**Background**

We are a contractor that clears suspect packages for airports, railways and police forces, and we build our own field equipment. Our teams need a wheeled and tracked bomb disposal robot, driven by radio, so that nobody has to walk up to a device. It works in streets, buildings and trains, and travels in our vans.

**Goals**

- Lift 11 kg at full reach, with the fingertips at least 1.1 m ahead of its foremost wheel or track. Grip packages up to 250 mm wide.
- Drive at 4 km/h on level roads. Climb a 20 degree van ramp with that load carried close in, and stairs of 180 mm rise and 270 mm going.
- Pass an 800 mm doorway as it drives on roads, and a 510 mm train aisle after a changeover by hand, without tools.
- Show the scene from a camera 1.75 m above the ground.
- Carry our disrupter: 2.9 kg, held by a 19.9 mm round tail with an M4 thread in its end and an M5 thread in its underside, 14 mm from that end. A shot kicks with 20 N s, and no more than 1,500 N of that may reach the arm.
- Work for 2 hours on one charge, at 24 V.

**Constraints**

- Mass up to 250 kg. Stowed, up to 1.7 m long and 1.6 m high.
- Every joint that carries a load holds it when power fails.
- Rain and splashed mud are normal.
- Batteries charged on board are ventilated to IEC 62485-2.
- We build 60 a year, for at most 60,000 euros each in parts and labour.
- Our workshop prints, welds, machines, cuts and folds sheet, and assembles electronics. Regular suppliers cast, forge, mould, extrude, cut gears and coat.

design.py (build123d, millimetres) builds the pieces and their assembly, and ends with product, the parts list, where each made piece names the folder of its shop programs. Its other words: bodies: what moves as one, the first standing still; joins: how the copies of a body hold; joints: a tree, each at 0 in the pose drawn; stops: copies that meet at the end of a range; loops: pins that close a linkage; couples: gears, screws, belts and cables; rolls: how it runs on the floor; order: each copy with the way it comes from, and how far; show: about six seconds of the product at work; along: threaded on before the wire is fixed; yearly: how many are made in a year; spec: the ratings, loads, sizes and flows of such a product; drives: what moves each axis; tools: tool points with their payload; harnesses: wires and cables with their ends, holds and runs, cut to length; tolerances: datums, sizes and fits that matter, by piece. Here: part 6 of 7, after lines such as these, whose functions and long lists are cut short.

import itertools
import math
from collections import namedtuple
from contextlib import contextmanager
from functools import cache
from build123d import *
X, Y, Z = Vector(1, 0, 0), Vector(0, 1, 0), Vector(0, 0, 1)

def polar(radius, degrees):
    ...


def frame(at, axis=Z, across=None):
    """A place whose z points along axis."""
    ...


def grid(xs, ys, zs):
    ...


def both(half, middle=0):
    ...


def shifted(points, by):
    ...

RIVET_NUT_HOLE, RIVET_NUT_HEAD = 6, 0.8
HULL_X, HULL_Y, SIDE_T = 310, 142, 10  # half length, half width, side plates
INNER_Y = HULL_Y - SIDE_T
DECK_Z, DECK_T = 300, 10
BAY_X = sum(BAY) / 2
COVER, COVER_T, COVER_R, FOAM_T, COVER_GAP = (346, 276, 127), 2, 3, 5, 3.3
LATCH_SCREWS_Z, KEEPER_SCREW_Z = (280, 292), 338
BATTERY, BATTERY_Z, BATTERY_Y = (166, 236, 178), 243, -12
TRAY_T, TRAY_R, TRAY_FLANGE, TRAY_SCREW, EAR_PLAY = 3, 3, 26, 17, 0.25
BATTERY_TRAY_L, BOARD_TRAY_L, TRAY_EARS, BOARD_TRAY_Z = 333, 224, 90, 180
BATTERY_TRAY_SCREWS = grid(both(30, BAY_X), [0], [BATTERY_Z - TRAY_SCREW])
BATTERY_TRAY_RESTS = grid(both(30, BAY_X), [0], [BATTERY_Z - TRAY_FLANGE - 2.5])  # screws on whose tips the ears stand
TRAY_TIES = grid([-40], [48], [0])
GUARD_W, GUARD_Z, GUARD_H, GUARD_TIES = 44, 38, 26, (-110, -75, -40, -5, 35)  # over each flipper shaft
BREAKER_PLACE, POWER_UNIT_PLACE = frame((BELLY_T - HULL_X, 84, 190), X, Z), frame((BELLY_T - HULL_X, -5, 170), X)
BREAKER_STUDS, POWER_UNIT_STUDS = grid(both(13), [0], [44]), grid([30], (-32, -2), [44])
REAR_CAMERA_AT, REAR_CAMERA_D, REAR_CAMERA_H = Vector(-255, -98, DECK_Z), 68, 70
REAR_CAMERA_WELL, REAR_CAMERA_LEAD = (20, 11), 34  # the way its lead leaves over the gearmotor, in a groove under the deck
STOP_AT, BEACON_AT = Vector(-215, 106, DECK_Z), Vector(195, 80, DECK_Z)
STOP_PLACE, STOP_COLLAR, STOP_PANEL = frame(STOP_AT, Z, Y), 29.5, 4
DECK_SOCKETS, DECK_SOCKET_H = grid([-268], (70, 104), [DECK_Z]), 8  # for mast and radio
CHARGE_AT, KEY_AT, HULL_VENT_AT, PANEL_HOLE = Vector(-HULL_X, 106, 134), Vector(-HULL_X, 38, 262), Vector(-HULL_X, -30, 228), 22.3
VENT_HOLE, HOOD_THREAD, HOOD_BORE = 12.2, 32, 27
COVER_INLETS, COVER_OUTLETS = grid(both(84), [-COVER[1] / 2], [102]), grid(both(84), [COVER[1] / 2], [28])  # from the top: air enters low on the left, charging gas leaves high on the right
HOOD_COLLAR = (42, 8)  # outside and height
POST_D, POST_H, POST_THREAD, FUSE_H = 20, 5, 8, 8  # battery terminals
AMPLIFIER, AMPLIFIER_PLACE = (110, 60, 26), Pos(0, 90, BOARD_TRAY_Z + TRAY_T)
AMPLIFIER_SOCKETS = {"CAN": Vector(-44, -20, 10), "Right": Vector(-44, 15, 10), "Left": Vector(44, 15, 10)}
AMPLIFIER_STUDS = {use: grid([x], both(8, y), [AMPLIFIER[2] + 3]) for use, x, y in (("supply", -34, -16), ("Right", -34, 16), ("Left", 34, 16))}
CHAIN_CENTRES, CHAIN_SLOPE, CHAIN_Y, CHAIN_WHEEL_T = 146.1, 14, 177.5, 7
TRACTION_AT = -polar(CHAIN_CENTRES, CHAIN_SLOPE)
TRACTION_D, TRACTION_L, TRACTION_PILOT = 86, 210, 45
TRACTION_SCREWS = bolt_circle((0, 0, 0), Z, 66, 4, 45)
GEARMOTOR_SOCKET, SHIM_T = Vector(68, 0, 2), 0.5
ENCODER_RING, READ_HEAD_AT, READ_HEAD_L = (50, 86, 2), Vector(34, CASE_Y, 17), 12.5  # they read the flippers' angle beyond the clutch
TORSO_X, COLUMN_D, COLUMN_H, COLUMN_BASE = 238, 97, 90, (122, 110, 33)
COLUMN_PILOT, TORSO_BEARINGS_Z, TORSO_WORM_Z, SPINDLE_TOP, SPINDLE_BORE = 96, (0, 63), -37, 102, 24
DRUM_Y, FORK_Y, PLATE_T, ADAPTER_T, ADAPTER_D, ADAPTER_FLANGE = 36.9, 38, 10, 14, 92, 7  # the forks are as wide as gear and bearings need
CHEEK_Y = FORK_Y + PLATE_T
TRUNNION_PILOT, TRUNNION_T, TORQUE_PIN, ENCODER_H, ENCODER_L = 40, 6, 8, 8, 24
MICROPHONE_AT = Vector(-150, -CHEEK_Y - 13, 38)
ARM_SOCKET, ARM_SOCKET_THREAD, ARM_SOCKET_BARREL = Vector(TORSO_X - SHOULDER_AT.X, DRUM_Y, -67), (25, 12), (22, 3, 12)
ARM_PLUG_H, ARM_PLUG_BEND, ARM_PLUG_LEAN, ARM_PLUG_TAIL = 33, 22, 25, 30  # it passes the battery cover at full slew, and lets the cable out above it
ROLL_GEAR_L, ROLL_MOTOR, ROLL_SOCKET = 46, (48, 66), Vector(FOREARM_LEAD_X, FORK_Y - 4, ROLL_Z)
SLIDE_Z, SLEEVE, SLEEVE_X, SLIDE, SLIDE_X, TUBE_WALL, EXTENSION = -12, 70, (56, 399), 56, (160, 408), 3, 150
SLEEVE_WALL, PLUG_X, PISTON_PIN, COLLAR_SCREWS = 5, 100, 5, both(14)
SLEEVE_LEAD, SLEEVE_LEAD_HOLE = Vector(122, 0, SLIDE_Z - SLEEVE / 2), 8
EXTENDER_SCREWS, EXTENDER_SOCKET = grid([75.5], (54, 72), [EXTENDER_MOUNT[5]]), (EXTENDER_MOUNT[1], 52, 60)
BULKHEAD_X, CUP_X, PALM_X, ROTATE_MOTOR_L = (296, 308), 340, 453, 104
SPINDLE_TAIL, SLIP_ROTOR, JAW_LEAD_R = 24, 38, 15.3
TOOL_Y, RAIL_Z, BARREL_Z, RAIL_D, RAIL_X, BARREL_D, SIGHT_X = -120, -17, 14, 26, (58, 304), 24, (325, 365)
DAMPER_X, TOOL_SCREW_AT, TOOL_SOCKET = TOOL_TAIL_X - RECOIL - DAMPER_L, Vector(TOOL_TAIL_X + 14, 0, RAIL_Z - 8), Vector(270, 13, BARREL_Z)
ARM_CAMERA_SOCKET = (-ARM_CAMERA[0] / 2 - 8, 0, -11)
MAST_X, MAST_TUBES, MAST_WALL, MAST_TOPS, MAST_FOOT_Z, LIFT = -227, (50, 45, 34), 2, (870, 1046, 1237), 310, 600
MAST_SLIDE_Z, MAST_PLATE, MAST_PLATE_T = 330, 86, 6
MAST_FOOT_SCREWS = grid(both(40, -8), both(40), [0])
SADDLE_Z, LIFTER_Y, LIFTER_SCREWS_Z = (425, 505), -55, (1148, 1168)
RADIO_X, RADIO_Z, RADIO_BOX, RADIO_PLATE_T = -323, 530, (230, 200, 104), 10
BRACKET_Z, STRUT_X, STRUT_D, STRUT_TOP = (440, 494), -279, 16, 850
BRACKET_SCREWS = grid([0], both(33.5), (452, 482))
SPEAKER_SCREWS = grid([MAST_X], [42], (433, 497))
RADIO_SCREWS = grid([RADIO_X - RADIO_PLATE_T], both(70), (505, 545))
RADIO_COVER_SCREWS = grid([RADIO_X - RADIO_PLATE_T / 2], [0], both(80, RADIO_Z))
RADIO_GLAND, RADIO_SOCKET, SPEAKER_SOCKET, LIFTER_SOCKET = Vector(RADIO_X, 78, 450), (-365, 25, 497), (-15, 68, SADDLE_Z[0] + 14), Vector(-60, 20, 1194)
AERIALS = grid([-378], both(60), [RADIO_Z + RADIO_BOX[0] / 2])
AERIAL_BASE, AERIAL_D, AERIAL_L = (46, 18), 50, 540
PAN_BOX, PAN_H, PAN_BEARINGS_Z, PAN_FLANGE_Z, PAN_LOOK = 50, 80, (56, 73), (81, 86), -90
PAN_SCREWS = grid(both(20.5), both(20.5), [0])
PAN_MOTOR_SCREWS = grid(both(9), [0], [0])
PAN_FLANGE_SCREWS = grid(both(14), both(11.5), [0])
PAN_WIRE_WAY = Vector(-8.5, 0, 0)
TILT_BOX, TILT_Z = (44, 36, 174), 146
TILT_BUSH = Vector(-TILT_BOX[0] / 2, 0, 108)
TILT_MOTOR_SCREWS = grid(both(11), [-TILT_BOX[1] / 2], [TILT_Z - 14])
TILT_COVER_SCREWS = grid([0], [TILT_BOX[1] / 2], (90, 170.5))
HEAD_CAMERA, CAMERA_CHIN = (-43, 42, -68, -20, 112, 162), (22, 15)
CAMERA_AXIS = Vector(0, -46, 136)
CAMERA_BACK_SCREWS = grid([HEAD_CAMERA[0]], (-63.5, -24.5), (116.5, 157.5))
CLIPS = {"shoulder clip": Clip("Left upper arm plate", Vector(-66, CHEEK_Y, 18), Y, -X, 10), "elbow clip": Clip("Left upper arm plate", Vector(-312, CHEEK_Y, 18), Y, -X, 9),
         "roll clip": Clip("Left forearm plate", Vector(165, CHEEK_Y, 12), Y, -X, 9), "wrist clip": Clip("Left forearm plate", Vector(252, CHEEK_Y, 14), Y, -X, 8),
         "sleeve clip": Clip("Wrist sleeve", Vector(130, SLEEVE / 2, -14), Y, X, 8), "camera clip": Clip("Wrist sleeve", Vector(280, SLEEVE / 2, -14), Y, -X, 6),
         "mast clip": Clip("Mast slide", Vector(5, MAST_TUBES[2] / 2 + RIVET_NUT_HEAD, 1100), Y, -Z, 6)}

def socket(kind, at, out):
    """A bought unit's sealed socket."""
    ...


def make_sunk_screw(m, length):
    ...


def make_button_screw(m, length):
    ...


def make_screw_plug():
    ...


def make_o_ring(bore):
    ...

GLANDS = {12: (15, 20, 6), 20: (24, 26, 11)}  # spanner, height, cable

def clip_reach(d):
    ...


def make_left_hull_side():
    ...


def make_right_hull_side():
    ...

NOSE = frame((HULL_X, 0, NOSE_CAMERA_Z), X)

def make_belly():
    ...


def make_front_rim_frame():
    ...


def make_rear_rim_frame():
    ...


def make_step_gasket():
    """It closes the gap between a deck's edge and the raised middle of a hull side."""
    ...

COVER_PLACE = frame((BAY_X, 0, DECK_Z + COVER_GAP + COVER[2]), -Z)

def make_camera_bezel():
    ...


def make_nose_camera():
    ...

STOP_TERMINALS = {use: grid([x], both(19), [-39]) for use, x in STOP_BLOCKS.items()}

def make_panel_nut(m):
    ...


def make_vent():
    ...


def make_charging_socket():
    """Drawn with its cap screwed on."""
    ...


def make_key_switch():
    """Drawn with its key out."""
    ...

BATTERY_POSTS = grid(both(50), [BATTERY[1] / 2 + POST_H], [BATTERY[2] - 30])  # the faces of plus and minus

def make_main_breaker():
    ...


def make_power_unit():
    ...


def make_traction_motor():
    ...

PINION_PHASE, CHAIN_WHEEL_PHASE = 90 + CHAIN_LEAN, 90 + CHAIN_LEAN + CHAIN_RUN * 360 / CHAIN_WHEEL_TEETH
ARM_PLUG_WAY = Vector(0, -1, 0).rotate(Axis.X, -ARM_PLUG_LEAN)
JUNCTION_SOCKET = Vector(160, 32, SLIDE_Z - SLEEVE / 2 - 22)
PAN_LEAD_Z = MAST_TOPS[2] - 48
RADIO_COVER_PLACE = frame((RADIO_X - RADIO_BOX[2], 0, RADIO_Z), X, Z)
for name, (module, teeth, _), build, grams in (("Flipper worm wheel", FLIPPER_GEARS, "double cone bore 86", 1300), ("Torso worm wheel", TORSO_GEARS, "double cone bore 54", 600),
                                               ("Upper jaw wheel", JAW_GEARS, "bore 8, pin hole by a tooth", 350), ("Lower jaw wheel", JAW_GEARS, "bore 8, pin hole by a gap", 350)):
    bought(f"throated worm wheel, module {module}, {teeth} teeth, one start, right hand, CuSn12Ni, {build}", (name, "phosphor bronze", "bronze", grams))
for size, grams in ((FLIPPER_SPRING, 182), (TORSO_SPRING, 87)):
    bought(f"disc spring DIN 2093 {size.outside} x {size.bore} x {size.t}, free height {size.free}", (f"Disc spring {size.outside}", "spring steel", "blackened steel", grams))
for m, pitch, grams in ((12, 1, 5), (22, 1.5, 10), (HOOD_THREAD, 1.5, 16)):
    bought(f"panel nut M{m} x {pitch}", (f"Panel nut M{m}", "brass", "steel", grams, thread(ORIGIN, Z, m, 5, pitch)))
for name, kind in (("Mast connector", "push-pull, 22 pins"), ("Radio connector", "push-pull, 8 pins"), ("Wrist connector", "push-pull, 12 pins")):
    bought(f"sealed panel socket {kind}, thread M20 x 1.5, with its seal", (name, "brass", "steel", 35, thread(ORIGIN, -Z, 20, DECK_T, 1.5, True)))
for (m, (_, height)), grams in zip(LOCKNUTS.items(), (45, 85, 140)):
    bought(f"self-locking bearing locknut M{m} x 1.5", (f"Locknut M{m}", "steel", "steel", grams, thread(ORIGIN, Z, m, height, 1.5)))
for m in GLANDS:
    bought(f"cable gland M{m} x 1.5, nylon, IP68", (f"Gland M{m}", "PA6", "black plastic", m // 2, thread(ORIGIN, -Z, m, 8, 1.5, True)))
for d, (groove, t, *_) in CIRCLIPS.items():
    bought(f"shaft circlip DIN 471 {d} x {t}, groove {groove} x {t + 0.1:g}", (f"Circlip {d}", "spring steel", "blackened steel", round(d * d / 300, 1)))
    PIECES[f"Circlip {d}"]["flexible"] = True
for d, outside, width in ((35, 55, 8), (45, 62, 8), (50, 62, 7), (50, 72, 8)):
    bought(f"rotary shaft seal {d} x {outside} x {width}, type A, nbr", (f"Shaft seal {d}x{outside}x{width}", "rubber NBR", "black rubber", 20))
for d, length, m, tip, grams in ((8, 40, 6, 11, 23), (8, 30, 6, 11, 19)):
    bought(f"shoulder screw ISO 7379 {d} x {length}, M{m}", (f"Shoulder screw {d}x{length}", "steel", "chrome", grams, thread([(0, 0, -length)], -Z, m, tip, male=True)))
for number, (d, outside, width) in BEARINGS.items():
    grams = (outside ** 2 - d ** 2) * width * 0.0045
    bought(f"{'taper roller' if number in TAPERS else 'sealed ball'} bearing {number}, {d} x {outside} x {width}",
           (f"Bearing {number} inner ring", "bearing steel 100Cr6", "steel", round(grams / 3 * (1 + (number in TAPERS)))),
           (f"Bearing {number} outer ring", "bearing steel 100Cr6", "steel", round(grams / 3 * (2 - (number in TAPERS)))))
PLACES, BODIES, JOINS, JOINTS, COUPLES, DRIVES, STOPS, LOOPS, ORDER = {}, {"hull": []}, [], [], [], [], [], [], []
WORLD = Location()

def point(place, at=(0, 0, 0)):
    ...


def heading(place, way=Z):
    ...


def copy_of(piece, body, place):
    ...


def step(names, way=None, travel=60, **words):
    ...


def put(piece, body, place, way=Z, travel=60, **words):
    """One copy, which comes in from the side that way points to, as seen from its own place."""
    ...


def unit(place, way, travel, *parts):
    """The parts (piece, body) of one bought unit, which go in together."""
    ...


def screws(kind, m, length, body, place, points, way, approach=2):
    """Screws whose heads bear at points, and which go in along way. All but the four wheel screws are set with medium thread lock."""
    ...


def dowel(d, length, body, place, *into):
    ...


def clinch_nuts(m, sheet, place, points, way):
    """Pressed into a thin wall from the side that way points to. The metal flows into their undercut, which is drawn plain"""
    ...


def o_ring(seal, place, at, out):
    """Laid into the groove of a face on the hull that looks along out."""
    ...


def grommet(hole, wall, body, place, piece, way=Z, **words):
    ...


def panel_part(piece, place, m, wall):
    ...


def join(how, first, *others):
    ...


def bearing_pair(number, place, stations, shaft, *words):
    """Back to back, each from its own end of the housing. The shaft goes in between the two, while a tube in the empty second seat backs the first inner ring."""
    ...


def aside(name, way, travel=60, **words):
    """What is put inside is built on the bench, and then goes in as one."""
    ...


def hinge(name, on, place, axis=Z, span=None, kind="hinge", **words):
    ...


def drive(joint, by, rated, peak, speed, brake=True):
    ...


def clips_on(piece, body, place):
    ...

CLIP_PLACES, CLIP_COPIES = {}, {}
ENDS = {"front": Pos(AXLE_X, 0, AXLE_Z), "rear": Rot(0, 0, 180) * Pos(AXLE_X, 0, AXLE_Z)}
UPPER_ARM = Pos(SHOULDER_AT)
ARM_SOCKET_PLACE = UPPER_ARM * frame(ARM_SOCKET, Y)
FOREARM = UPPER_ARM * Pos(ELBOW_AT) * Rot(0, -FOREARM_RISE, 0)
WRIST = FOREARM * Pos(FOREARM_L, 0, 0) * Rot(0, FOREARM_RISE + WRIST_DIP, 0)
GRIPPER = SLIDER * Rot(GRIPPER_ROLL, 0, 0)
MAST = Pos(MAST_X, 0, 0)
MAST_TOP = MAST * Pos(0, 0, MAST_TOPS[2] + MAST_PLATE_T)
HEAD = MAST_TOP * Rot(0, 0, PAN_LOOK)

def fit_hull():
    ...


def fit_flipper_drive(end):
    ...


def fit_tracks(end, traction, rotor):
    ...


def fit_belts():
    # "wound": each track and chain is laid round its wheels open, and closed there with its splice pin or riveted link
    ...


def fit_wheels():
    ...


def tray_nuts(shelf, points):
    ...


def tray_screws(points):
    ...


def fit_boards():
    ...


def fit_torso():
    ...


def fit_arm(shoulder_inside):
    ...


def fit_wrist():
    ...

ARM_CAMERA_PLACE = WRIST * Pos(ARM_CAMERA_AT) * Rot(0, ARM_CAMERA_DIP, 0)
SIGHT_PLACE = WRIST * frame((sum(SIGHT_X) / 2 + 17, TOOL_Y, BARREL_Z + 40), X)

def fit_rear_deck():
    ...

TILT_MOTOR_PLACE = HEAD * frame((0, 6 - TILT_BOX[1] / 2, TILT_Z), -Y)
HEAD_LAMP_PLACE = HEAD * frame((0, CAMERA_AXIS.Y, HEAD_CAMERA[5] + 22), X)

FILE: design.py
def fit_head(pan_motor):
    with aside("pan unit", Z, 20):
        housing = put("Pan housing", "mast", MAST_TOP)
        with bearing_pair("6805", MAST_TOP, PAN_BEARINGS_Z[::-1], "Pan spindle", 70, "pan", "mast", housing), aside("tilt unit", Z, 90):
            join("press", put("Tilt housing", "pan", HEAD), put("Cable bush", "pan", HEAD * frame(TILT_BUSH, -X), Z, 10))
            grommet(8, 10, "pan", HEAD * Pos(PAN_WIRE_WAY + Z * (PAN_FLANGE_Z[1] + 10)), "Tilt housing-1", None, path=[Z * 12, heading(HEAD, Y) * 30])
            spindle = put("Pan spindle", "pan", HEAD, -Z)
            screws("Sunk screw", 3, 10, "pan", HEAD, shifted(PAN_FLANGE_SCREWS, Z * PAN_FLANGE_Z[0]), Z)
            tilt_motor = unit(TILT_MOTOR_PLACE, -Z, 60, ("Tilt gearmotor", "pan"), ("Tilt gearmotor shaft", "tilt"))
            screws("Sunk screw", 3, 12, "pan", HEAD, TILT_MOTOR_SCREWS, Y)
        put("Circlip 25", "pan", HEAD * Pos(0, 0, PAN_BEARINGS_Z[0] - 1.25), -Z, 70)
        _, rotor = unit(MAST_TOP * Pos(0, 0, 14), -Z, 50, ("Pan slip ring", "mast"), ("Pan slip ring rotor", "pan", Pos(0, 0, 2.05)))
        join("press", spindle, rotor)  # the rotor is clamped by its own two set screws
        screws("Set screw", 4, 6, "mast", MAST_TOP, [(-24.95, 0, 28)], X)
    screws("Cap screw", 4, 16, "mast", MAST_TOP, shifted(PAN_SCREWS, Z * -MAST_PLATE_T), Z)
    back = HEAD * Pos(CAMERA_AXIS + X * HEAD_CAMERA[0])
    with aside("head camera", heading(HEAD, -Y), 20):
        housing = put("Camera housing", "tilt", HEAD)
        join("glue", housing, put("Camera window", "tilt", HEAD * frame(CAMERA_AXIS + X * (HEAD_CAMERA[1] - 5), X)))  # silicone
        put("Camera gasket", "tilt", HEAD, -X)
        with aside("zoom camera", heading(HEAD, -X), 90):
            put("Camera back", "tilt", HEAD)
            put("Zoom camera", "tilt", back, X)
            screws("Button screw", 3, 8, "tilt", back, grid([-2], [0], both(12)), X)
        screws("Button screw", 3, 8, "tilt", HEAD, shifted(CAMERA_BACK_SCREWS, X * -2), X)
    screws("Set screw", 4, 12, "tilt", HEAD, [(0, HEAD_CAMERA[3] - 5, TILT_Z + 15)], -Z)
    put("Head lamp", "tilt", HEAD_LAMP_PLACE, Y, 20)
    put("Tilt gasket", "pan", HEAD, Y)
    put("Tilt cover", "pan", HEAD, Y)
    screws("Button screw", 3, 8, "pan", HEAD, shifted(TILT_COVER_SCREWS, Y * 2), -Y)
    hinge("pan", "mast", MAST_TOP * Pos(0, 0, PAN_H))
    hinge("tilt", "pan", TILT_MOTOR_PLACE, Z, [-90, 90])
    drive("pan", pan_motor, 3, 4, 30, False)
    drive("tilt", tilt_motor, 3, 4, 20)

def fit_mast():
    with aside("mast", Z, 30):
        foot, guide, sleeve = put("Mast foot", "hull", MAST), put("Mast guide tube", "hull", MAST), put("Mast socket", "hull", MAST, Z, 760)
        join("weld", foot, guide, sleeve)  # TIG; a bead of sealant closes the socket's mouth
        for way in (Y, -Y):
            clinch_nuts(4, "Mast guide tube-1", MAST, [Z * (MAST_TOPS[1] - 10) + way * MAST_TUBES[1] / 2], way)
    screws("Cap screw", 8, 20, "hull", MAST, shifted(MAST_FOOT_SCREWS, Z * MAST_FOOT_Z), -Z)
    with aside("mast slide", Z, 760):
        tube = put("Mast slide", "mast", MAST)
        join("weld", tube, put("Mast plate", "mast", MAST_TOP))  # TIG
        pan_motor = unit(MAST_TOP * Pos(0, 0, -MAST_PLATE_T), -Z, 950, ("Pan gearmotor", "mast"), ("Pan gearmotor shaft", "pan", Rot(0, 0, PAN_LOOK)))
        screws("Sunk screw", 3, 12, "mast", MAST_TOP, PAN_MOTOR_SCREWS, -Z)
        put("Mast collar", "hull", MAST * Pos(0, 0, MAST_TOPS[1]), -Z, 750)
        dowel(PISTON_PIN, 32, "mast", MAST * frame((9, -16, MAST_SLIDE_Z + 8), Y), put("Mast piston", "mast", MAST * Pos(0, 0, MAST_SLIDE_Z), -Z), tube)
    for way in (Y, -Y):
        screws("Button screw", 4, 6, "hull", MAST, [Z * (MAST_TOPS[1] - 10) - way * (MAST_TUBES[1] / 2 + 2)], way)
    join("press", tube, put("Rivet nut", "mast", MAST * frame(CLIPS["mast clip"].screw - Y * RIVET_NUT_HEAD, Y), Z, 15))  # then upset behind the wall
    clips_on("Mast slide", "mast", MAST)
    lifter = MAST * Pos(0, LIFTER_Y, 0)
    with aside("mast lift", X, 70):
        put("Mast saddle", "hull", MAST)
        actuator, sleeve, rod = unit(lifter, Z, 20, ("Lift actuator", "mast"), ("Lift actuator sleeve", "mast"), ("Lift rod", "hull", Pos(0, 0, SADDLE_Z[1])))
        screws("Cap screw", 8, 70, "hull", lifter, [(0, 0, SADDLE_Z[0] + 25)], Z)
        put("Speaker", "hull", MAST, Y)
        screws("Button screw", 4, 10, "hull", WORLD, shifted(SPEAKER_SCREWS, Y * 3), -Y)
    screws("Cap screw", 5, 16, "mast", MAST, grid([0], [TUBE_WALL - MAST_TUBES[2] / 2], LIFTER_SCREWS_Z), -Y)
    hinge("mast", "hull", MAST * Pos(0, 0, MAST_TOPS[1]), Z, [0, LIFT], "slide", holds_by=[rod, actuator])
    STOPS.extend([{"joint": "mast", "at": 0, "between": [actuator, rod]}, {"joint": "mast", "at": LIFT, "between": [sleeve, rod]}])
    drive("mast", [rod, actuator], 200, 300, 25)
    bracket = put("Radio bracket", "hull", WORLD, -X)
    put("Radio plate", "hull", WORLD, -X)
    screws("Cap screw", 6, 100, "hull", WORLD, shifted(BRACKET_SCREWS, X * (RADIO_X - RADIO_PLATE_T)), X)
    join("glue", bracket, put("Mast strut", "hull", Pos(STRUT_X, 0, BRACKET_Z[1] - 40)))  # retaining compound
    put("Radio", "hull", WORLD, -X)
    screws("Button screw", 4, 10, "hull", WORLD, shifted(RADIO_SCREWS, X * -3), X)
    put("Gland M12", "hull", frame(RADIO_GLAND, X), Z, 15)
    put("Gland M12", "hull", Pos(STRUT_X, 0, STRUT_TOP), Z, 15)
    join("glue", "Radio plate-1", put("Radio gasket", "hull", frame((RADIO_X - RADIO_PLATE_T, 0, RADIO_Z), -X), Z, 80))
    with aside("radio cover", -X, 110):
        put("Radio cover", "hull", RADIO_COVER_PLACE)
        for number, at in enumerate(AERIALS, 1):
            with aside(f"antenna base {number}", Z):
                put("Antenna base", "hull", Pos(at))
                o_ring("antenna", WORLD, at, -Z)
            unit(Pos(at + Z * AERIAL_BASE[1]), Z, 40, ("Antenna mount", "hull"), ("Antenna coil", "hull"), ("Antenna", "hull"))
            put("Panel nut M12", "hull", frame(at - Z * COVER_T, -Z), Z, 20)
    for way in (Y, -Y):
        screws("Button screw", 4, 10, "hull", WORLD, shifted(RADIO_COVER_SCREWS, way * -RADIO_BOX[1] / 2), way)
    fit_head(pan_motor)


BATTERY_PLACES = [Pos(x, BATTERY_Y, BATTERY_Z) for x in both((BATTERY_TRAY_L - BATTERY[0]) / 2, BAY_X)]
TERMINALS = [point(place, post + Y * fuse) for place in BATTERY_PLACES for post, fuse in zip(BATTERY_POSTS, (FUSE_H, 0))]  # where the lugs lie


def fit_batteries():
    tray_screws(BATTERY_TRAY_RESTS)
    with aside("battery tray", Z, 100):
        shelf = put("Battery tray", "hull", frame((BAY_X, 0, BATTERY_Z), -Z))
        join("weld", shelf, put("Battery stop", "hull", Pos(BAY_X, BATTERY_Y + BATTERY[1] / 2 + 1, BATTERY_Z)))  # TIG
        tray_nuts(shelf, BATTERY_TRAY_SCREWS)
    tray_screws(BATTERY_TRAY_SCREWS)
    cells = [put("Battery", "hull", place) for place in BATTERY_PLACES]  # one at a time, by their handles
    join("tie", put("Battery strap", "hull", Pos(BAY_X, BATTERY_Y, 0), None, in_place="tied"), shelf, *cells)  # drawn tight in its cam buckle
    for post in TERMINALS[::2]:
        put("Terminal fuse", "hull", frame(post - Y * FUSE_H, Y), Z, 10)
    step([copy_of("Terminal boot", "hull", frame(post, Y)) for post in TERMINALS], Y, 20)  # threaded on their cables, and drawn over the lugs
    for k, post in enumerate(("Terminal fuse-1", cells[0], "Terminal fuse-2", cells[1]), 1):
        join("press", post, f"Terminal boot-{k}")
    with aside("battery cover", Z, 130):
        cover = put("Battery cover", "hull", COVER_PLACE)
        outlets = [COVER_PLACE * frame(at, Y, -X) for at in COVER_OUTLETS]
        join("weld", cover, *[put("Vent collar", "hull", place, Z, 20) for place in outlets])  # TIG, all round
        join("glue", cover, put("Cover gasket", "hull", Pos(BAY_X, 0, DECK_Z), -Z))
        for at in COVER_INLETS:
            panel_part("Vent hood", COVER_PLACE * frame(at, -Y), HOOD_THREAD, COVER_T)  # 900 mm2 in and out; IEC 62485-2 asks 810 on boost charge
        for place in outlets:
            put("Vent hood", "hull", place * Pos(0, 0, HOOD_COLLAR[1]), Z, 35)
        for place in LATCH_PLACES:
            clinch_nuts(4, cover, place, grid(both(5), [KEEPER_SCREW_Z], [COVER[1] / 2 - HULL_Y - COVER_T]), -Z)
            put("Latch keeper", "hull", place)
            screws("Button screw", 4, 6, "hull", place, grid(both(5), [KEEPER_SCREW_Z], [COVER[1] / 2 - HULL_Y + 2]), -Z)
    for place in LATCH_PLACES:
        put("Latch", "hull", place, None, path=[Z * 2.5, heading(place) * 20])
        screws("Button screw", 4, 10, "hull", place, grid([0], LATCH_SCREWS_Z, [2]), -Z)


LATCH_PLACES = [frame((0, hand * HULL_Y, 0), Y * hand, X * -hand) for hand in (1, -1)]

fit_hull()
for end, flank in (("front", "left"), ("rear", "right")):
    motor_place = ENDS[end] * frame((TRACTION_AT.X, INNER_Y, TRACTION_AT.Y), Y)
    with aside(f"{flank} traction motor", None, path=[heading(motor_place) * -50, Z * 220]):
        traction = unit(motor_place, Z, 10, ("Traction motor", "hull"), ("Traction motor shaft", f"{flank} traction rotor", Rot(0, 0, PINION_PHASE - CHAIN_SLOPE)))
        o_ring("traction motor", motor_place, (0, 0, 0), Z)
    screws("Sunk screw", 6, 20, "hull", motor_place, shifted(TRACTION_SCREWS, Z * SIDE_T), -Z)
    fit_flipper_drive(end)
    fit_tracks(end, traction, f"{flank} traction rotor")
fit_belts()
fit_boards()
shoulder_inside = fit_torso()
fit_rear_deck()
fit_mast()
fit_batteries()
fit_arm(shoulder_inside)
fit_wrist()
fit_wheels()


# ======== Wiring ========
# 24 V, 100 A: two batteries in series, each with a 150 A fuse on its plus post; breaker, power unit. Behind its contactor: traction amplifier (90 A) and two driver boards (20 A each).
#   Ahead of it: the controller (5 A), so that cameras and radio stay on after a stop. The coil is fed through the stop button, and dropped by the controller.
#   The charging socket (20 A fuse) also lies ahead of it: a charger there moves the arm off the cover when the batteries are flat.
# 12 V, 4 A, from the controller: five cameras, two lamps, beacon, tool relay, speaker amplifier, 2.2 A in all. Each lead that leaves the board has its own resettable fuse.
# 12 V, 1.5 A, from a converter of its own: the radio. 5 V, 1 A, on each board: encoders and microphone.
# Traction amplifier: both traction motors with their brakes and encoders (Left and Right traction).
# Driver board-1: shoulder, elbow, wrist pitch and wrist roll with their brakes (J2); extension, jaws, gripper rotation with brake (J3); by Arm feed, Arm and Wrist.
# Driver board-2: front and rear flippers and torso with their brakes (J2, Hull harness); lift, pan, tilt (J3, Mast feed). Each channel reads its own encoder.
#   The boards measure and limit each motor's current, and slow their motors to keep the sum under 16 A. Each group of brakes is fed through a resettable 1.1 A fuse.
#   A flipper draws 12.5 A for the seconds of a lift, through high-current terminals; the wire list gives what heats it as much.
# Jaws, tilt, zoom camera and head lamp are reached through slip rings. Mast and radio unplug at the rear deck, the arm at the shoulder head, the wrist at its junction box.
#   Loose wires pass an outer wall in a potted socket and plug; a gland that has to seal closes on one round jacket.
# Tool output: the controller's relay keeps the pair to the disrupter shorted and off the supply. That supply runs through the stop button's second contact and the key switch,
#   and two microcontrollers must each be commanded: one for the relay, one for the pulse.
# With the disrupter fitted, the controller holds the gripper, by its absolute angle, within 60 degrees of upright while the jaws are over 110 mm open.

HARNESSES = []
SIGNAL_CABLE = ("4x0.08 screened robot cable", 2.8, ("red 0.14 mm2", "black 0.14 mm2", "yellow", "white"))
TOOL_CABLE = ("3x0.14 screened robot cable, twisted pair and drain wire", 2.8, ("yellow", "green", "grey"))
BUS_CABLE = ("2x0.22 twisted pair CAN cable", 3, ("yellow", "green"))
RADIO_CABLE = ("8x0.25 screened PUR cable", 6, ("red", "black", "green", "blue", "violet", "grey", "yellow", "white"))


class Harness:
    """Points are given in the place that was last set."""

    def __init__(self, name, after):
        self.data = {"name": name, "after": after, "ends": {}, "holds": {}, "runs": [], "wires": [], "cables": []}
        self.place, self.later = WORLD, {}
        HARNESSES.append(self.data)

    def on(self, place, after=None):
        self.place, self.later = place, {"after": after} if after else self.later

    def plug(self, key, board, ref):
        self.data["ends"][key] = {"board": board, "ref": ref, "fitted_in_place": True, "keyed": "by its pin count and the length of its branch", **self.later}

    def end(self, key, copy, at, out, by="solder", row=None, **words):
        row = {"row": heading(self.place, row)} if row else {}
        self.data["ends"][key] = {"on": copy, "by": by, "at": point(self.place, at), "out": heading(self.place, out), **row, **self.later, **words}

    def socket(self, key, copy, at, out, plug, row=None, **words):
        """A unit's own socket; the plug goes on once the harness is threaded."""
        self.end(key, copy, at, out, plug, row, fitted_in_place=True, keyed="by the length of its branch", **words)

    def hold(self, key, at, along, **words):
        self.data["holds"][key] = {"at": point(self.place, at), "along": heading(self.place, along), **words, **(self.later if words else {})}

    def clips(self, *keys):
        for key in keys:
            place = CLIP_PLACES[key]
            self.data["holds"][key] = {"by": CLIP_COPIES[key], "at": point(place, clip_reach(CLIPS[key].bore)), "along": heading(place, X), **self.later}

    def gland(self, key, m, number):
        place = PLACES[f"Gland M{m}"][number - 1]
        self.data["holds"][key] = {"by": f"Gland M{m}-{number}", "at": point(place, Z * (GLANDS[m][1] - 6)), "along": heading(place), **self.later}

    def tie(self, key, end, station):
        self.hold(key, point(ENDS[end], (0, GUARD_TIES[station], GUARD_Z + TRAY_T + 6)), X, tie=f"Shaft guard-{list(ENDS).index(end) + 1}")

    def run(self, *via, **words):
        self.data["runs"].append({"via": [point(self.place, v) if isinstance(v, tuple) else v for v in via], **words})

    def wire(self, net, start, finish, kind, amps=0.02):
        self.data["wires"].append([net, start, finish, kind, amps])

    def wires(self, start, finish, size, amps, *lines):
        """Each line: net, pin at the start, pin at the finish, colour."""
        for net, first, second, colour in lines:
            self.wire(net, f"{start}.{first}", f"{finish}.{second}", f"{size} {colour}", amps)

    def channel(self, number, start, motor, size, amps, sensor=None, pins=None, first_pin=1, strands=1):
        """A driver board's channel: two motor leads, each of so many strands with a pin of their own at the motor, and a position sensor's three."""
        a, b, plus, signal, ground = pins or CHANNEL_PINS[number]
        for pin in range(first_pin, first_pin + 2 * strands, 2):
            self.wires(start, motor, f"AWG{size} PTFE", amps / strands, (f"M{number}A", a, pin, "red"), (f"M{number}B", b, pin + 1, "black"))
        pin = 1 if sensor else first_pin + 2 * strands
        self.wires(start, sensor or motor, "AWG26 PTFE", 0.02, ("+5V", plus, pin, "orange"), (f"POS{number}", signal, pin + 1, "white"), ("GND", ground, pin + 2, "grey"))

    def brakes(self, start, *motors):
        """The brake output of a driver board's heavy plug, looped from motor to motor; each motor with the first of its two brake pins."""
        feed, switched = 17, 6
        for k, (motor, pin) in enumerate(motors):
            self.wires(start, motor, "AWG26 PTFE", round(0.2 * (len(motors) - k), 1), ("FEED1", feed, pin, "brown"), ("BRAKE1", switched, pin + 1, "blue"))
            start, feed, switched = motor, pin, pin + 1

    def cable(self, start, finish, amps, *cores, first_pin=1, kind=SIGNAL_CABLE):
        """Each core: net, pin at the start, and pin at the finish if it is not the next."""
        name, d, colours = kind
        cores = [[net, str(pin), str(last[0] if last else first_pin + k), colour, amps] for k, ((net, pin, *last), colour) in enumerate(zip(cores, colours))]
        self.data["cables"].append({"kind": name, "d": d, "from": start, "to": finish, "cores": cores})

    def part_at(self, plug, feed, socket):
        """What was listed from the feed's boards runs in the feed as far as its socket, and on from this harness's plug, pin for pin."""
        pins = map(str, itertools.count(1))
        for wire in self.data["wires"]:
            if wire[1].partition(".")[0] in feed.data["ends"]:
                pin = next(pins)
                feed.wire(wire[0], wire[1], f"{socket}.{pin}", *wire[3:])
                wire[1] = f"{plug}.{pin}"
        for cable in self.data["cables"]:
            cores = [(next(pins), core) for core in cable["cores"]]
            feed.data["cables"].append({**cable, "to": socket, "cores": [[*core[:2], pin, *core[3:]] for pin, core in cores]})
            cable.update({"from": plug, "cores": [[core[0], pin, *core[2:]] for pin, core in cores]})


CHANNEL_PINS = {1: (1, 2, 3, 4, 5), 2: (10, 11, 7, 8, 9), 3: (12, 13, 14, 15, 16), 4: (21, 22, 18, 19, 20), 5: (1, 2, 3, 10, 11), 6: (4, 5, 6, 13, 14), 7: (7, 8, 9, 16, 17)}
MAST_CHANNELS = {"lift": (5, 24, 1.3, 1), "pan": (6, 26, 0.3, 6), "slip ring": (7, 26, 0.3, 11)}  # channel, gauge, amps, first pin at the deck


def wire_supply():
    plus, first, second, minus = TERMINALS
    (breaker_out, breaker_in), (unit_plus, unit_minus) = ([point(place, p) for p in studs] for place, studs in ((BREAKER_PLACE, BREAKER_STUDS), (POWER_UNIT_PLACE, POWER_UNIT_STUDS)))
    h = Harness("Battery link", "Terminal fuse-2")
    h.end("first", "Battery-1", first, -Z, "ring M6", Y)
    h.end("second", "Terminal fuse-2", second, -Z, "ring M6", Y)
    h.run("first", 115, (-11, 116, 345), "second")
    h.wire("LINK", "first.1", "second.1", "AWG4 silicone blue", 100)

    h = Harness("Battery", "Terminal fuse-2")
    h.end("plus", "Terminal fuse-1", plus, -Z, "ring M6", Y)
    h.end("minus", "Battery-2", minus, -Z, "ring M6", Y)
    h.on(WORLD, "@board tray")
    h.end("breaker", "Main breaker-1", breaker_in, Y, "ring M6", X)
    h.end("unit", "Power unit-1", unit_minus, Y, "ring M6", X)
    h.tie("guard", "rear", 0)
    h.hold("fork", (-135, 117, 290), -Z)
    h.run("plus", 94, "fork")
    h.run("minus", 310, (80, 117, 330), (-90, 117, 325), "fork")
    h.run("fork", 125, (-140, 117, 235), "guard")
    h.run("guard", 89, (-240, 118, 205), "breaker")
    h.run("guard", 125, (-232, 95, 195), (-240, 65, 172), "unit")
    h.wire("BATTERY", "plus.1", "breaker.1", "AWG4 silicone red", 100)
    h.wire("GND", "minus.1", "unit.1", "AWG4 silicone black", 100)

    h = Harness("Breaker strap", "Power unit-1")
    h.end("breaker", "Main breaker-1", breaker_out, -Y - Z, "ring M6", X)
    h.end("unit", "Power unit-1", unit_plus, Y * 2 + Z, "ring M6", X)
    h.run("breaker", 51, "unit")
    h.wire("MAIN", "breaker.1", "unit.1", "AWG4 silicone red", 100)

    h = Harness("Charging", "Panel nut M22-1")
    h.end("socket", "Charging socket-1", CHARGE_AT + X * 16, X, row=Z, pitch=7)
    h.end("unit", "Power unit-1", point(POWER_UNIT_PLACE, (48, -36, 22)), Y, "lead")
    h.run("socket", 80, (-276, 88, CHARGE_AT.Z), "unit")
    h.wires("socket", "unit", "AWG12 silicone", 20, ("CHARGE", 1, 1, "red"), ("GND", 2, 2, "black"))

    h = Harness("Power", "@board tray")
    h.end("unit", "Power unit-1", point(POWER_UNIT_PLACE, (28, 34, 40)), X, "lead")
    for key, stud in zip(("amplifier plus", "amplifier minus"), AMPLIFIER_STUDS["supply"]):
        h.end(key, "Traction amplifier-1", point(AMPLIFIER_PLACE, stud), -X, "ring M6", Z)
    h.socket("amplifier", "Traction amplifier-1", point(AMPLIFIER_PLACE, AMPLIFIER_SOCKETS["CAN"]), -X, "Micro-Fit 2x1", Y)
    for key, board in (("arm", "Driver board-1"), ("hull", "Driver board-2"), ("controller", "Controller board-1")):
        h.plug(key, board, "J1")
    h.tie("guard", "rear", 1)
    h.hold("fork", (-125, 68, 208), X)
    h.hold("tray", (TRAY_TIES[0].X, TRAY_TIES[0].Y, BOARD_TRAY_Z + TRAY_T + 4), X, tie="Board tray-1")
    h.run("unit", 100, "guard")
    h.run("guard", 68, "fork")
    h.run("fork", 80, "amplifier")
    h.run("fork", 83, "amplifier plus")
    h.run("fork", 85, "amplifier minus")
    h.run("fork", 85, (-85, 45, 228), "hull")
    h.run("fork", 95, "tray")
    h.run("tray", 90, (-10, 52, 205), (-3, 44, 228), "controller")
    h.run("tray", 160, (40, 50, 192), (65, 44, 228), "arm")
    h.wire("+24V", "unit.1", "amplifier plus.1", "AWG4 silicone red", 80)
    h.wire("GND", "unit.2", "amplifier minus.1", "AWG4 silicone black", 80)
    for k, board in enumerate(("arm", "hull")):
        h.wires("unit", board, "AWG16 PTFE", 8, ("+24V", 3 + 4 * k, 1, "red"), ("+24V", 4 + 4 * k, 2, "red"), ("GND", 5 + 4 * k, 5, "black"), ("GND", 6 + 4 * k, 6, "black"))
    h.wires("unit", "controller", "AWG20 PTFE", 2, ("+24V", 11, 1, "red"), ("GND", 12, 4, "black"), ("STOP", 13, 2, "yellow"), ("COIL", 14, 5, "blue"))
    for start, high, low, finish, *pins in (("controller", 3, 6, "arm", 3, 7), ("arm", 4, 8, "hull", 3, 7), ("hull", 4, 8, "amplifier", 1, 2)):
        h.cable(start, finish, 0.05, ("CANH", high, pins[0]), ("CANL", low, pins[1]), kind=BUS_CABLE)


def wire_hull():
    for number, (flank, way, lead) in enumerate((("Left", 1, [145, (108, 55, 140), (111, 98, 165)]), ("Right", -1, [205, (-125, 10, 138), (-120, 92, 155)])), 1):
        h = Harness(f"{flank} traction", "@board tray")
        h.socket("amplifier", "Traction amplifier-1", point(AMPLIFIER_PLACE, AMPLIFIER_SOCKETS[flank]), X * way, "Micro-Fit 2x3", Y)
        h.end("motor", f"Traction motor-{number}", point(PLACES["Traction motor"][number - 1], (TRACTION_D / 2, 0, -112)), X * way, "lead")
        h.hold("fork", (way * 92, 106, 203), Z * 0.5 - X * way)
        h.run("motor", *lead, "fork", cover="braid")
        h.run("fork", 45, "amplifier")
        for pin, (net, colour, stud) in enumerate(zip(("MOTOR+", "MOTOR-"), ("red", "black"), AMPLIFIER_STUDS[flank]), 1):
            h.end(colour, "Traction amplifier-1", point(AMPLIFIER_PLACE, stud), X * way, "ring M5", Z)
            h.run("fork", 52, colour)
            h.wire(net, f"{colour}.1", f"motor.{pin}", f"AWG10 silicone {colour}", 40)
        h.wires("amplifier", "motor", "AWG24 PTFE", 0.7, ("BRAKE+", 1, 3, "brown"), ("BRAKE-", 2, 4, "blue"), ("+5V", 3, 5, "orange"), ("A", 4, 6, "white"), ("B", 5, 7, "green"), ("GND", 6, 8, "grey"))

    h = Harness("Hull", "@rear deck")
    h.plug("driver", "Driver board-2", "J2")
    h.plug("controller", "Controller board-1", "J2")
    h.end("front flippers", "Flipper gearmotor-1", (180, 69, 263.5), -Y, "lead")
    h.end("rear flippers", "Flipper gearmotor-2", (-244.2, -5, 263.5), X, "lead")
    h.end("torso", "Torso gearmotor-1", (274, -76, DECK_Z + TORSO_WORM_Z - 21.5), -Z, "lead")
    h.end("nose camera", "Nose camera-1", point(NOSE, (15, 0, -28)), Y, "lead")
    h.end("rear camera", "Rear camera-1", REAR_CAMERA_AT + polar(-6, REAR_CAMERA_LEAD) + Z * REAR_CAMERA_WELL[1], -Z, "lead", fitted_in_place=True)  # its contacts go into the housing after threading
    h.end("beacon", "Beacon-1", BEACON_AT - Z * 8, -Z, "lead")
    h.end("key", "Key switch-1", KEY_AT + X * 28, X)
    for use, terminals in STOP_TERMINALS.items():
        for key, terminal in zip(("in", "out"), terminals):
            h.end(f"{use} {key}", "Stop button contacts-1", point(STOP_PLACE, terminal), heading(STOP_PLACE, Y * math.copysign(1, terminal.Y)), "ferrule")
    for number, (end, base) in enumerate(ENDS.items(), 1):
        h.end(f"{end} encoder", f"Read head-{number}", point(base, READ_HEAD_AT - Y * ENCODER_H), heading(base, -Y), "lead")
    h.hold("middle", (-36, -42, 228), X)
    h.tie("front guard", "front", 4)
    h.tie("rear guard", "rear", 4)
    h.hold("stop fork", (-215, 65, 262), Y)
    h.run("driver", 55, "middle")
    h.run("controller", 57, "middle")
    h.run("middle", 255, (20, -10, 228), (71, 16, 224), "front guard", cover="braid")
    h.run("middle", 165, (-71, -50, 226), "rear guard")
    h.run("front guard", 100, (212, 48, 222), (190, 60, 248), "front flippers")
    h.run("front guard", 150, (216, 50, 222), (203, 52, 270), (196, 66, 286), "beacon")
    h.run("front guard", 110, (255, 42, 208), "nose camera")
    h.run("front guard", 175, (216, 10, 208), (225, -45, 210), (262, -72, 212), "torso")
    h.run("rear guard", 105, (-216, -22, 230), (-225, -8, 258), "rear flippers")
    h.run("rear guard", 162, (-214, -45, 240), (-214, -68, 280), (-228, -80, 292), (-243, -90, 292.5), "rear camera")
    h.run("rear guard", 150, (-214, -20, 235), (-212, 20, 262), "stop fork")
    h.run("stop fork", 58, (-183, 84, 261), "stop in")
    h.run("stop fork", 80, (-178, 95, 258), "tool stop in")
    h.run("rear guard", 155, (-214, -20, 235), (-225, 22, 255), (-250, 38, 262), "key")
    h.run("stop fork", 58, (-247, 84, 261), "stop out")
    h.run("stop fork", 80, (-250, 95, 258), "tool stop out")
    h.run("front guard", 68, (218, 33, 208), (224, 38, 190), "front encoder")
    h.run("rear guard", 68, (-218, -33, 208), (-224, -38, 190), "rear encoder")
    for number, (motor, amps, sensor) in enumerate((("front flippers", 9, "front encoder"), ("rear flippers", 9, "rear encoder"), ("torso", 8.3, None)), 1):
        h.channel(number, "driver", motor, 16, amps, sensor)
    h.brakes("driver", ("front flippers", 6), ("torso", 6))
    h.brakes("driver", ("rear flippers", 6))
    h.wire("12V_TOOL", "controller.6", "tool stop in.1", "AWG22 PTFE red", 1)
    h.wire("TOOL_STOP", "tool stop out.1", "key.1", "AWG22 PTFE orange", 1)
    h.wire("KEYED", "controller.12", "key.2", "AWG22 PTFE violet", 1)
    h.cable("controller", "nose camera", 0.2, ("12V_NOSE", 1), ("GND", 7), ("VIDEO1", 2))
    h.cable("controller", "rear camera", 0.2, ("12V_REAR", 3), ("GND", 9), ("VIDEO2", 4))
    h.wires("controller", "beacon", "AWG24 PTFE", 0.2, ("12V_BEACON", 10, 1, "red"), ("BEACON", 8, 2, "black"))
    h.wire("+24V", "controller.5", "stop in.1", "AWG22 PTFE red", 0.2)
    h.wire("STOP", "controller.11", "stop out.1", "AWG22 PTFE yellow", 0.2)

def wire_arm():
    feed = h = Harness("Arm feed", "Arm connector-1")  # spindle, clutch and gear case are passed over its loose ends
    h.on(ARM_SOCKET_PLACE)
    h.end("head", "Arm connector-1", Z * -ARM_SOCKET_THREAD[1], -Z, "lead")
    h.on(WORLD, "@front deck and torso")
    h.plug("heavy", "Driver board-1", "J2")
    h.plug("light", "Driver board-1", "J3")
    h.plug("controller", "Controller board-1", "J3")
    h.hold("fork", (128, -80, 218), X)
    h.tie("guard", "front", 1)
    h.gland("torso foot", 20, 1)
    h.run("heavy", 100, (88, -45, 229), "fork")
    h.run("light", 85, (88, -100, 226), "fork")
    h.run("controller", 145, (30, -80, 230), "fork")
    h.run("fork", 70, "guard", cover="braid")
    h.run("guard", 185, (235, -75, 195), (250, -45, 160), (240, -8, 170), "torso foot", cover="braid")
    h.run("torso foot", 228, (TORSO_X, -3, 385), "head")

    h = Harness("Arm", "@aiming camera")
    h.on(ARM_SOCKET_PLACE)
    h.end("head", "Arm connector-1", Z * ARM_PLUG_BEND + ARM_PLUG_WAY * ARM_PLUG_TAIL, ARM_PLUG_WAY, "M23 60", drawn="Arm plug-1", amps=5)
    motor_at, sensor_at = (-GEARMOTOR_SOCKET.X, -CHEEK_Y - ADAPTER_T - GEARMOTOR_SOCKET.Z, 0), (-13, CHEEK_Y + TRUNNION_T + ENCODER_H / 2, 0)
    h.on(FOREARM)
    h.socket("elbow", "Joint gearmotor-2", motor_at, Y, "push-pull 6")
    h.socket("elbow encoder", "Angle encoder-2", sensor_at, -X, "M5 3")
    h.on(UPPER_ARM)
    h.clips("shoulder clip", "elbow clip", "roll clip", "wrist clip", "sleeve clip", "camera clip")
    h.socket("shoulder", "Joint gearmotor-1", motor_at, Y, "push-pull 6")
    h.socket("shoulder encoder", "Angle encoder-1", sensor_at, -X, "M5 3")
    h.socket("microphone", "Microphone-1", MICROPHONE_AT - Z * 8, -Z, "JST GH 3", X, after="Microphone-1")
    h.run("head", 370, (-30, 115, 10), (5, 155, 45), (35, 105, 45), (-5, 64, 32), "shoulder clip", cover="braid")
    h.run("shoulder clip", 155, (-96, 61, 18), (-100, 45, 0), (-98, 20, 0), (-72, -12, 0), "shoulder")
    h.run("shoulder clip", 90, (-88, 59, 14), (-66, 59, 2), "shoulder encoder")
    h.run("shoulder clip", 215, (-100, 59, 18), (-103, 43, 0), (-135, 0, 0), (-162, -43, 3), (-154, -59, 14), "microphone")
    h.run("shoulder clip", 247, "elbow clip", cover="braid")
    h.run("elbow clip", 186, (-380, 61, 40), (-403, 45, 45), (-408, -8, 50), "elbow")
    h.run("elbow clip", 115, (-365, 67, 40), (-394, 65, 60), "elbow encoder")
    h.run("elbow clip", 400, (-385, 90, 35), (-425, 145, 105), (-365, 130, 185), (-315, 70, 210), "roll clip", cover="braid")

    h.on(FOREARM)
    h.socket("wrist roll", "Roll gearmotor-1", ROLL_SOCKET, Y, "push-pull 7", exit=heading(FOREARM, -X))
    h.run("roll clip", 70, "wrist roll")
    h.run("roll clip", 168, (205, 57, 30), (232, 47, 43), (262, 22, 44), (273, -6, 53), "wrist pitch")
    h.run("roll clip", 150, (235, 58, 26), (272, 58, 42), "wrist encoder")
    h.run("roll clip", 90, "wrist clip", cover="braid")

    h.on(WRIST)
    h.socket("wrist pitch", "Wrist gearmotor-1", motor_at, Y, "push-pull 6")
    h.socket("wrist encoder", "Angle encoder-3", sensor_at, -X, "M5 3")
    h.socket("extension", "Extension actuator-1", EXTENDER_SOCKET, X, "M8 5")
    h.socket("junction", "Wrist connector-1", JUNCTION_SOCKET + Y * DECK_SOCKET_H, Y, "push-pull 12", exit=heading(WRIST, X))
    h.run("wrist clip", 330, (-20, 100, 10), (20, 162, 0), (85, 135, -35), (104, 65, -28), "sleeve clip", cover="braid")
    h.run("sleeve clip", 125, (158, 40, -3), (152, 41, 40), "extension")
    h.run("sleeve clip", 135, (185, 50, -27), (208, 54, -48), "junction", cover="braid")
    h.run("sleeve clip", 160, "camera clip", cover="braid")
    h.run("camera clip", 175, (305, 38, 25), (280, 15, 80), (280, 3, 112), "arm camera")
    h.socket("tool", "Disrupter-1", TOOL_SOCKET + Y * TOOL_Y, Y, "push-pull 3", exit=heading(WRIST))
    h.run("camera clip", 265, (310, 42, 22), (280, -30, 55), (262, -100, 58), "aiming camera")
    h.run("camera clip", 250, (310, 44, 20), (280, 10, 62), (268, -55, 70), "tool", cover="braid")
    h.on(ARM_CAMERA_PLACE)
    h.socket("arm camera", "Arm camera-1", ARM_CAMERA_SOCKET, -X, "M8 4")
    h.on(SIGHT_PLACE)
    h.socket("aiming camera", "Sight camera-1", (0, 0, -33), -Z, "M5 3")
    for number, (motor, amps, sensor) in enumerate((("shoulder", 6.3, "shoulder encoder"), ("elbow", 6.3, "elbow encoder"), ("wrist pitch", 4.2, "wrist encoder")), 1):
        h.channel(number, "heavy", motor, 22, amps, sensor, strands=2)
    h.channel(4, "heavy", "wrist roll", 20, 4.2)
    h.channel(5, "light", "extension", 24, 2.1)
    h.channel(6, "light", "junction", 24, 1.9)
    h.channel(7, "light", "junction", 24, 1.7, first_pin=6)
    h.brakes("heavy", ("shoulder", 5), ("elbow", 5), ("wrist roll", 6), ("wrist pitch", 5))
    h.cable("controller", "tool", 1, ("TOOL_A", 9), ("TOOL_B", 10), ("GND", 12), kind=TOOL_CABLE)
    h.wires("light", "junction", "AWG26 PTFE", 0.2, ("FEED2", 15, 11, "brown"), ("BRAKE2", 12, 12, "blue"))
    h.wires("controller", "microphone", "AWG26 PTFE", 0.01, ("5V_MIC", 6, 1, "orange"), ("MIC", 7, 2, "violet"), ("GND", 13, 3, "grey"))
    h.cable("controller", "arm camera", 0.7, ("12V_ARM", 1), ("GND", 8), ("VIDEO3", 2), ("ARM_LAMP", 3))
    h.cable("controller", "aiming camera", 0.2, ("12V_SIGHT", 4), ("GND", 11), ("VIDEO4", 5))
    h.part_at("head", feed, "head")

    h = Harness("Wrist", "@gripper rotation drive")  # its loose ends are threaded through slide, piston and sleeve, and then soldered to the socket
    h.on(WRIST)
    h.socket("rotation", "Rotate gearmotor-1", (BULKHEAD_X[0] - ROTATE_MOTOR_L, 0, SLIDE_Z), -X, "JST PA 7", Y)
    h.end("slip ring", "Gripper slip ring-1", (BULKHEAD_X[1], 19.5, SLIDE_Z - 19.5), -X, "lead")
    h.end("junction", "Wrist connector-1", JUNCTION_SOCKET - Y * DECK_T, -Y, pitch=1.2)
    h.hold("sleeve", SLEEVE_LEAD, Z, by="Cable bush-4", after="Cable bush-4")
    h.hold("piston", (SLIDE_X[0] - 14, 0, SLIDE_Z), X, by="Cable bush-3", after="Cable bush-3")
    coil = [(112 + 2.2 * k, *tuple(polar(24, 45 * k - 45) + Y * SLIDE_Z)[:2]) for k in range(10)]  # slack for the stroke
    h.run("junction", 72, (150, -5, -69), (126, -6, -66), "sleeve")
    h.run("sleeve", 245, *coil, "piston")
    h.run("piston", 44, "rotation")
    h.run("piston", 190, (192, 19.5, SLIDE_Z - 19.5), "slip ring")
    h.channel(6, "junction", "slip ring", 24, 1.9, pins=range(1, 6))
    h.channel(7, "junction", "rotation", 24, 1.7, pins=range(6, 11))
    h.wires("junction", "rotation", "AWG26 PTFE", 0.2, ("FEED2", 11, 6, "brown"), ("BRAKE2", 12, 7, "blue"))

    h = Harness("Jaws", "@gripper rotation drive")
    h.on(GRIPPER)
    h.end("slip ring", "Gripper slip ring rotor-1", (BULKHEAD_X[1] + 26.05, -JAW_LEAD_R, 0), X)
    h.end("motor", "Jaw gearmotor-1", (PALM_X - 82, -6, 0), -X, "lead")
    h.run("slip ring", 38, "motor")
    h.channel(6, "slip ring", "motor", 24, 1.9, pins=range(1, 6))


def wire_mast():
    mast_socket, radio_socket = DECK_SOCKETS
    h = Harness("Mast feed", "@rear deck")
    h.plug("driver", "Driver board-2", "J3")
    h.plug("controller", "Controller board-1", "J4")
    h.end("deck", "Mast connector-1", mast_socket - Z * DECK_T, -Z)
    h.hold("fork", (-108, -72, 222), Y)
    h.tie("guard", "rear", 3)
    h.run("driver", 75, (-90, -105, 225), "fork")
    h.run("controller", 135, (-28, -97, 230), (-85, -95, 226), "fork")
    h.run("fork", 140, (-125, -15, 214), "guard", cover="braid")
    h.run("guard", 150, (-232, 28, 222), (-262, 62, 250), "deck", cover="braid")
    for number, size, amps, pin in MAST_CHANNELS.values():
        h.channel(number, "driver", "deck", size, amps, first_pin=pin)
    h.cable("controller", "deck", 0.5, ("12V_HEAD", 1), ("GND", 4), ("VIDEO5", 2), ("ZOOM", 5), first_pin=16)
    h.wire("HEAD_LAMP", "controller.3", "deck.20", "AWG26 PTFE blue", 0.25)
    h.wires("controller", "deck", "AWG24 PTFE", 0.3, ("SPEAKER", 6, 21, "violet"), ("GND", 4, 22, "black"))

    h = Harness("Mast", "Tilt cover-1")
    h.socket("deck", "Mast connector-1", mast_socket + Z * DECK_SOCKET_H, Z, "push-pull 22")
    h.hold("speaker fork", mast_socket + Z * 62, Z)
    h.gland("strut", 12, 2)
    h.clips("mast clip")
    h.run("deck", 20, "speaker fork", cover="braid")
    h.run("speaker fork", 552, (STRUT_X, 0, 435), (STRUT_X, 0, 650), "strut", cover="braid")
    h.on(MAST)
    h.socket("speaker", "Speaker-1", SPEAKER_SOCKET, -Z, "M8 3")
    h.socket("lift", "Lift actuator-1", LIFTER_SOCKET + Y * LIFTER_Y, Y, "M8 5")
    h.socket("pan", "Pan gearmotor-1", (0, 12, PAN_LEAD_Z), Y, "M8 5", exit=-Z)
    h.socket("slip ring", "Pan slip ring-1", (0, 19, MAST_TOP.position.Z + 28), Y, "M8 12", exit=-Z)
    h.run("speaker fork", 60, "speaker")
    h.run("strut", 900, (-52, 30, 905), (-52, 70, 850), (-52, 80, 690), (-15, 85, 645), (15, 75, 700), (0, 50, 950), "mast clip", cover="braid")
    h.run("mast clip", 125, (-35, 22, 1150), (-58, 12, 1188), "lift")
    h.run("mast clip", 90, "pan")
    h.run("mast clip", 185, (-12, 48, 1190), "slip ring", cover="braid")
    for motor, (number, size, amps, pin) in MAST_CHANNELS.items():
        h.channel(number, "deck", motor, size, amps, pins=range(pin, pin + 5))
    h.cable("deck", "slip ring", 0.5, ("12V_HEAD", 16), ("GND", 17), ("VIDEO5", 18), ("ZOOM", 19), first_pin=6)
    h.wire("HEAD_LAMP", "deck.20", "slip ring.10", "AWG26 PTFE blue", 0.25)
    h.wires("deck", "speaker", "AWG24 PTFE", 0.3, ("SPEAKER", 21, 1, "violet"), ("GND", 22, 2, "black"))

    h = Harness("Head", "Head lamp-1")
    h.on(HEAD)
    h.end("slip ring", "Pan slip ring rotor-1", PAN_WIRE_WAY + Z * 40.05, Z, "lead")
    h.end("tilt", "Tilt gearmotor-1", (7, 10.5, 108), Y)
    h.socket("camera", "Zoom camera-1", CAMERA_AXIS + X * (HEAD_CAMERA[0] - 2.5), -X, "M8 5", exit=heading(HEAD, Y))
    h.socket("lamp", "Head lamp-1", (-18, CAMERA_AXIS.Y, HEAD_CAMERA[5] + 22), -X, "M5 3", exit=heading(HEAD, Y))
    h.hold("spindle", PAN_WIRE_WAY + Z * 92, Z)
    h.hold("bush", TILT_BUSH, X, by="Cable bush-1")
    h.run("slip ring", 52, "spindle")
    h.run("spindle", 36, (-7, 8, 104), (0, 15, 107), "tilt")
    h.run("spindle", 24, "bush")
    h.run("bush", 170, (-50, 10, 106), (-72, 28, 118), (-80, 10, 134), (-72, -20, 136), "camera", cover="braid")
    h.run("camera", 110, (-58, -14, 148), (-44, -12, 180), "lamp")
    h.channel(7, "slip ring", "tilt", 26, 0.3, pins=range(1, 6))
    h.cable("slip ring", "camera", 0.5, ("12V_HEAD", 6), ("GND", 7), ("VIDEO5", 8), ("ZOOM", 9))
    h.wire("HEAD_LAMP", "slip ring.10", "camera.5", "AWG26 PTFE blue", 0.25)
    h.wires("camera", "lamp", "AWG26 PTFE", 0.25, ("12V_HEAD", 1, 1, "red"), ("HEAD_LAMP", 5, 2, "blue"))

    h = Harness("Radio feed", "@rear deck")
    h.plug("controller", "Controller board-1", "J5")
    h.end("deck", "Radio connector-1", radio_socket - Z * DECK_T, -Z)
    h.tie("guard", "rear", 2)
    h.run("controller", 295, (-25, -108, 232), (-50, -75, 232), (-100, -52, 232), (-125, 15, 224), "guard", cover="braid")
    h.run("guard", 155, (-232, 58, 226), (-264, 98, 250), "deck", cover="braid")
    h.wires("controller", "deck", "AWG22 PTFE", 0.9, ("12V_RADIO", 1, 1, "red"), ("GND", 5, 2, "black"), ("TXD", 3, 3, "green"), ("RXD", 4, 4, "blue"))
    h.cable("controller", "deck", 0.02, ("MIC", 7), ("GND", 6), ("VIDEO", 2), ("VOICE", 8), first_pin=5)

    h = Harness("Radio", "Gland M12-1")
    h.socket("deck", "Radio connector-1", radio_socket + Z * DECK_SOCKET_H, Z, "push-pull 8")
    h.socket("radio", "Radio-1", RADIO_SOCKET, -Z, "M8 8")
    h.gland("box", 12, 1)
    h.run("deck", 146, (-266, 92, 420), "box")
    h.run("box", 125, (-355, 72, 444), (-365, 42, 438), "radio")
    h.cable("deck", "radio", 0.9, *zip("12V_RADIO GND TXD RXD MIC GND VIDEO VOICE".split(), itertools.count(1)), kind=RADIO_CABLE)

    for number, at in enumerate(AERIALS, 1):
        h = Harness(f"Antenna lead {number}", "Gland M12-1")
        h.end("radio", "Radio-1", (-350, at.Y / 4, 553), Z, "SMA")
        h.end("antenna", f"Antenna mount-{number}", at + Z * (AERIAL_BASE[1] - 30), -Z, "lead")
        h.run("radio", 190, (-365, at.Y / 4, 610), (-405, at.Y / 2, 595), (-400, at.Y, 575), "antenna")
        h.data["cables"].append({"kind": "coax", "d": 2.5, "from": "radio", "to": "antenna", "amps": 0.2})


wire_supply()
wire_hull()
wire_arm()
wire_mast()


if __name__ == "__main__":
    assembly = Compound(children=[
        PLACES["Belly"][0] * make_belly(),  # Belly-1
        PLACES["Left hull side"][0] * make_left_hull_side(),  # Left hull side-1
        PLACES["Right hull side"][0] * make_right_hull_side(),  # Right hull side-1
        PLACES["Front rim frame"][0] * make_front_rim_frame(),  # Front rim frame-1
        PLACES["Rear rim frame"][0] * make_rear_rim_frame(),  # Rear rim frame-1
        PLACES["Main breaker"][0] * make_main_breaker(),  # Main breaker-1
        PLACES["O-ring 38"][0] * make_o_ring(38),  # O-ring 38-1
        PLACES["Power unit"][0] * make_power_unit(),  # Power unit-1
        *[place * make_button_screw(5, 12) for place in PLACES["Sealing screw M5x12"]],  # Sealing screw M5x12
        PLACES["Charging socket"][0] * make_charging_socket(),  # Charging socket-1
        *[place * make_panel_nut(22) for place in PLACES["Panel nut M22"]],  # Panel nut M22
        PLACES["Key switch"][0] * make_key_switch(),  # Key switch-1
        PLACES["Vent"][0] * make_vent(),  # Vent-1
        *[place * make_panel_nut(12) for place in PLACES["Panel nut M12"]],  # Panel nut M12
        *[place * make_screw_plug() for place in PLACES["Screw plug"]],  # Screw plug
        PLACES["Nose camera"][0] * make_nose_camera(),  # Nose camera-1
        *[place * make_o_ring(28) for place in PLACES["O-ring 28"]],  # O-ring 28
        PLACES["Camera bezel"][0] * make_camera_bezel(),  # Camera bezel-1
        *[place * make_button_screw(4, 10) for place in PLACES["Sealing screw M4x10"]],  # Sealing screw M4x10
        *[place * make_o_ring(70) for place in PLACES["O-ring 70"]],  # O-ring 70
        *[place * make_sunk_screw(4, 16) for place in PLACES["Sunk screw M4x16"]],  # Sunk screw M4x16
        *[place * make_step_gasket() for place in PLACES["Step gasket"]],  # Step gasket
        *[place * make_traction_motor() for place in PLACES["Traction motor"]],  # Traction motor
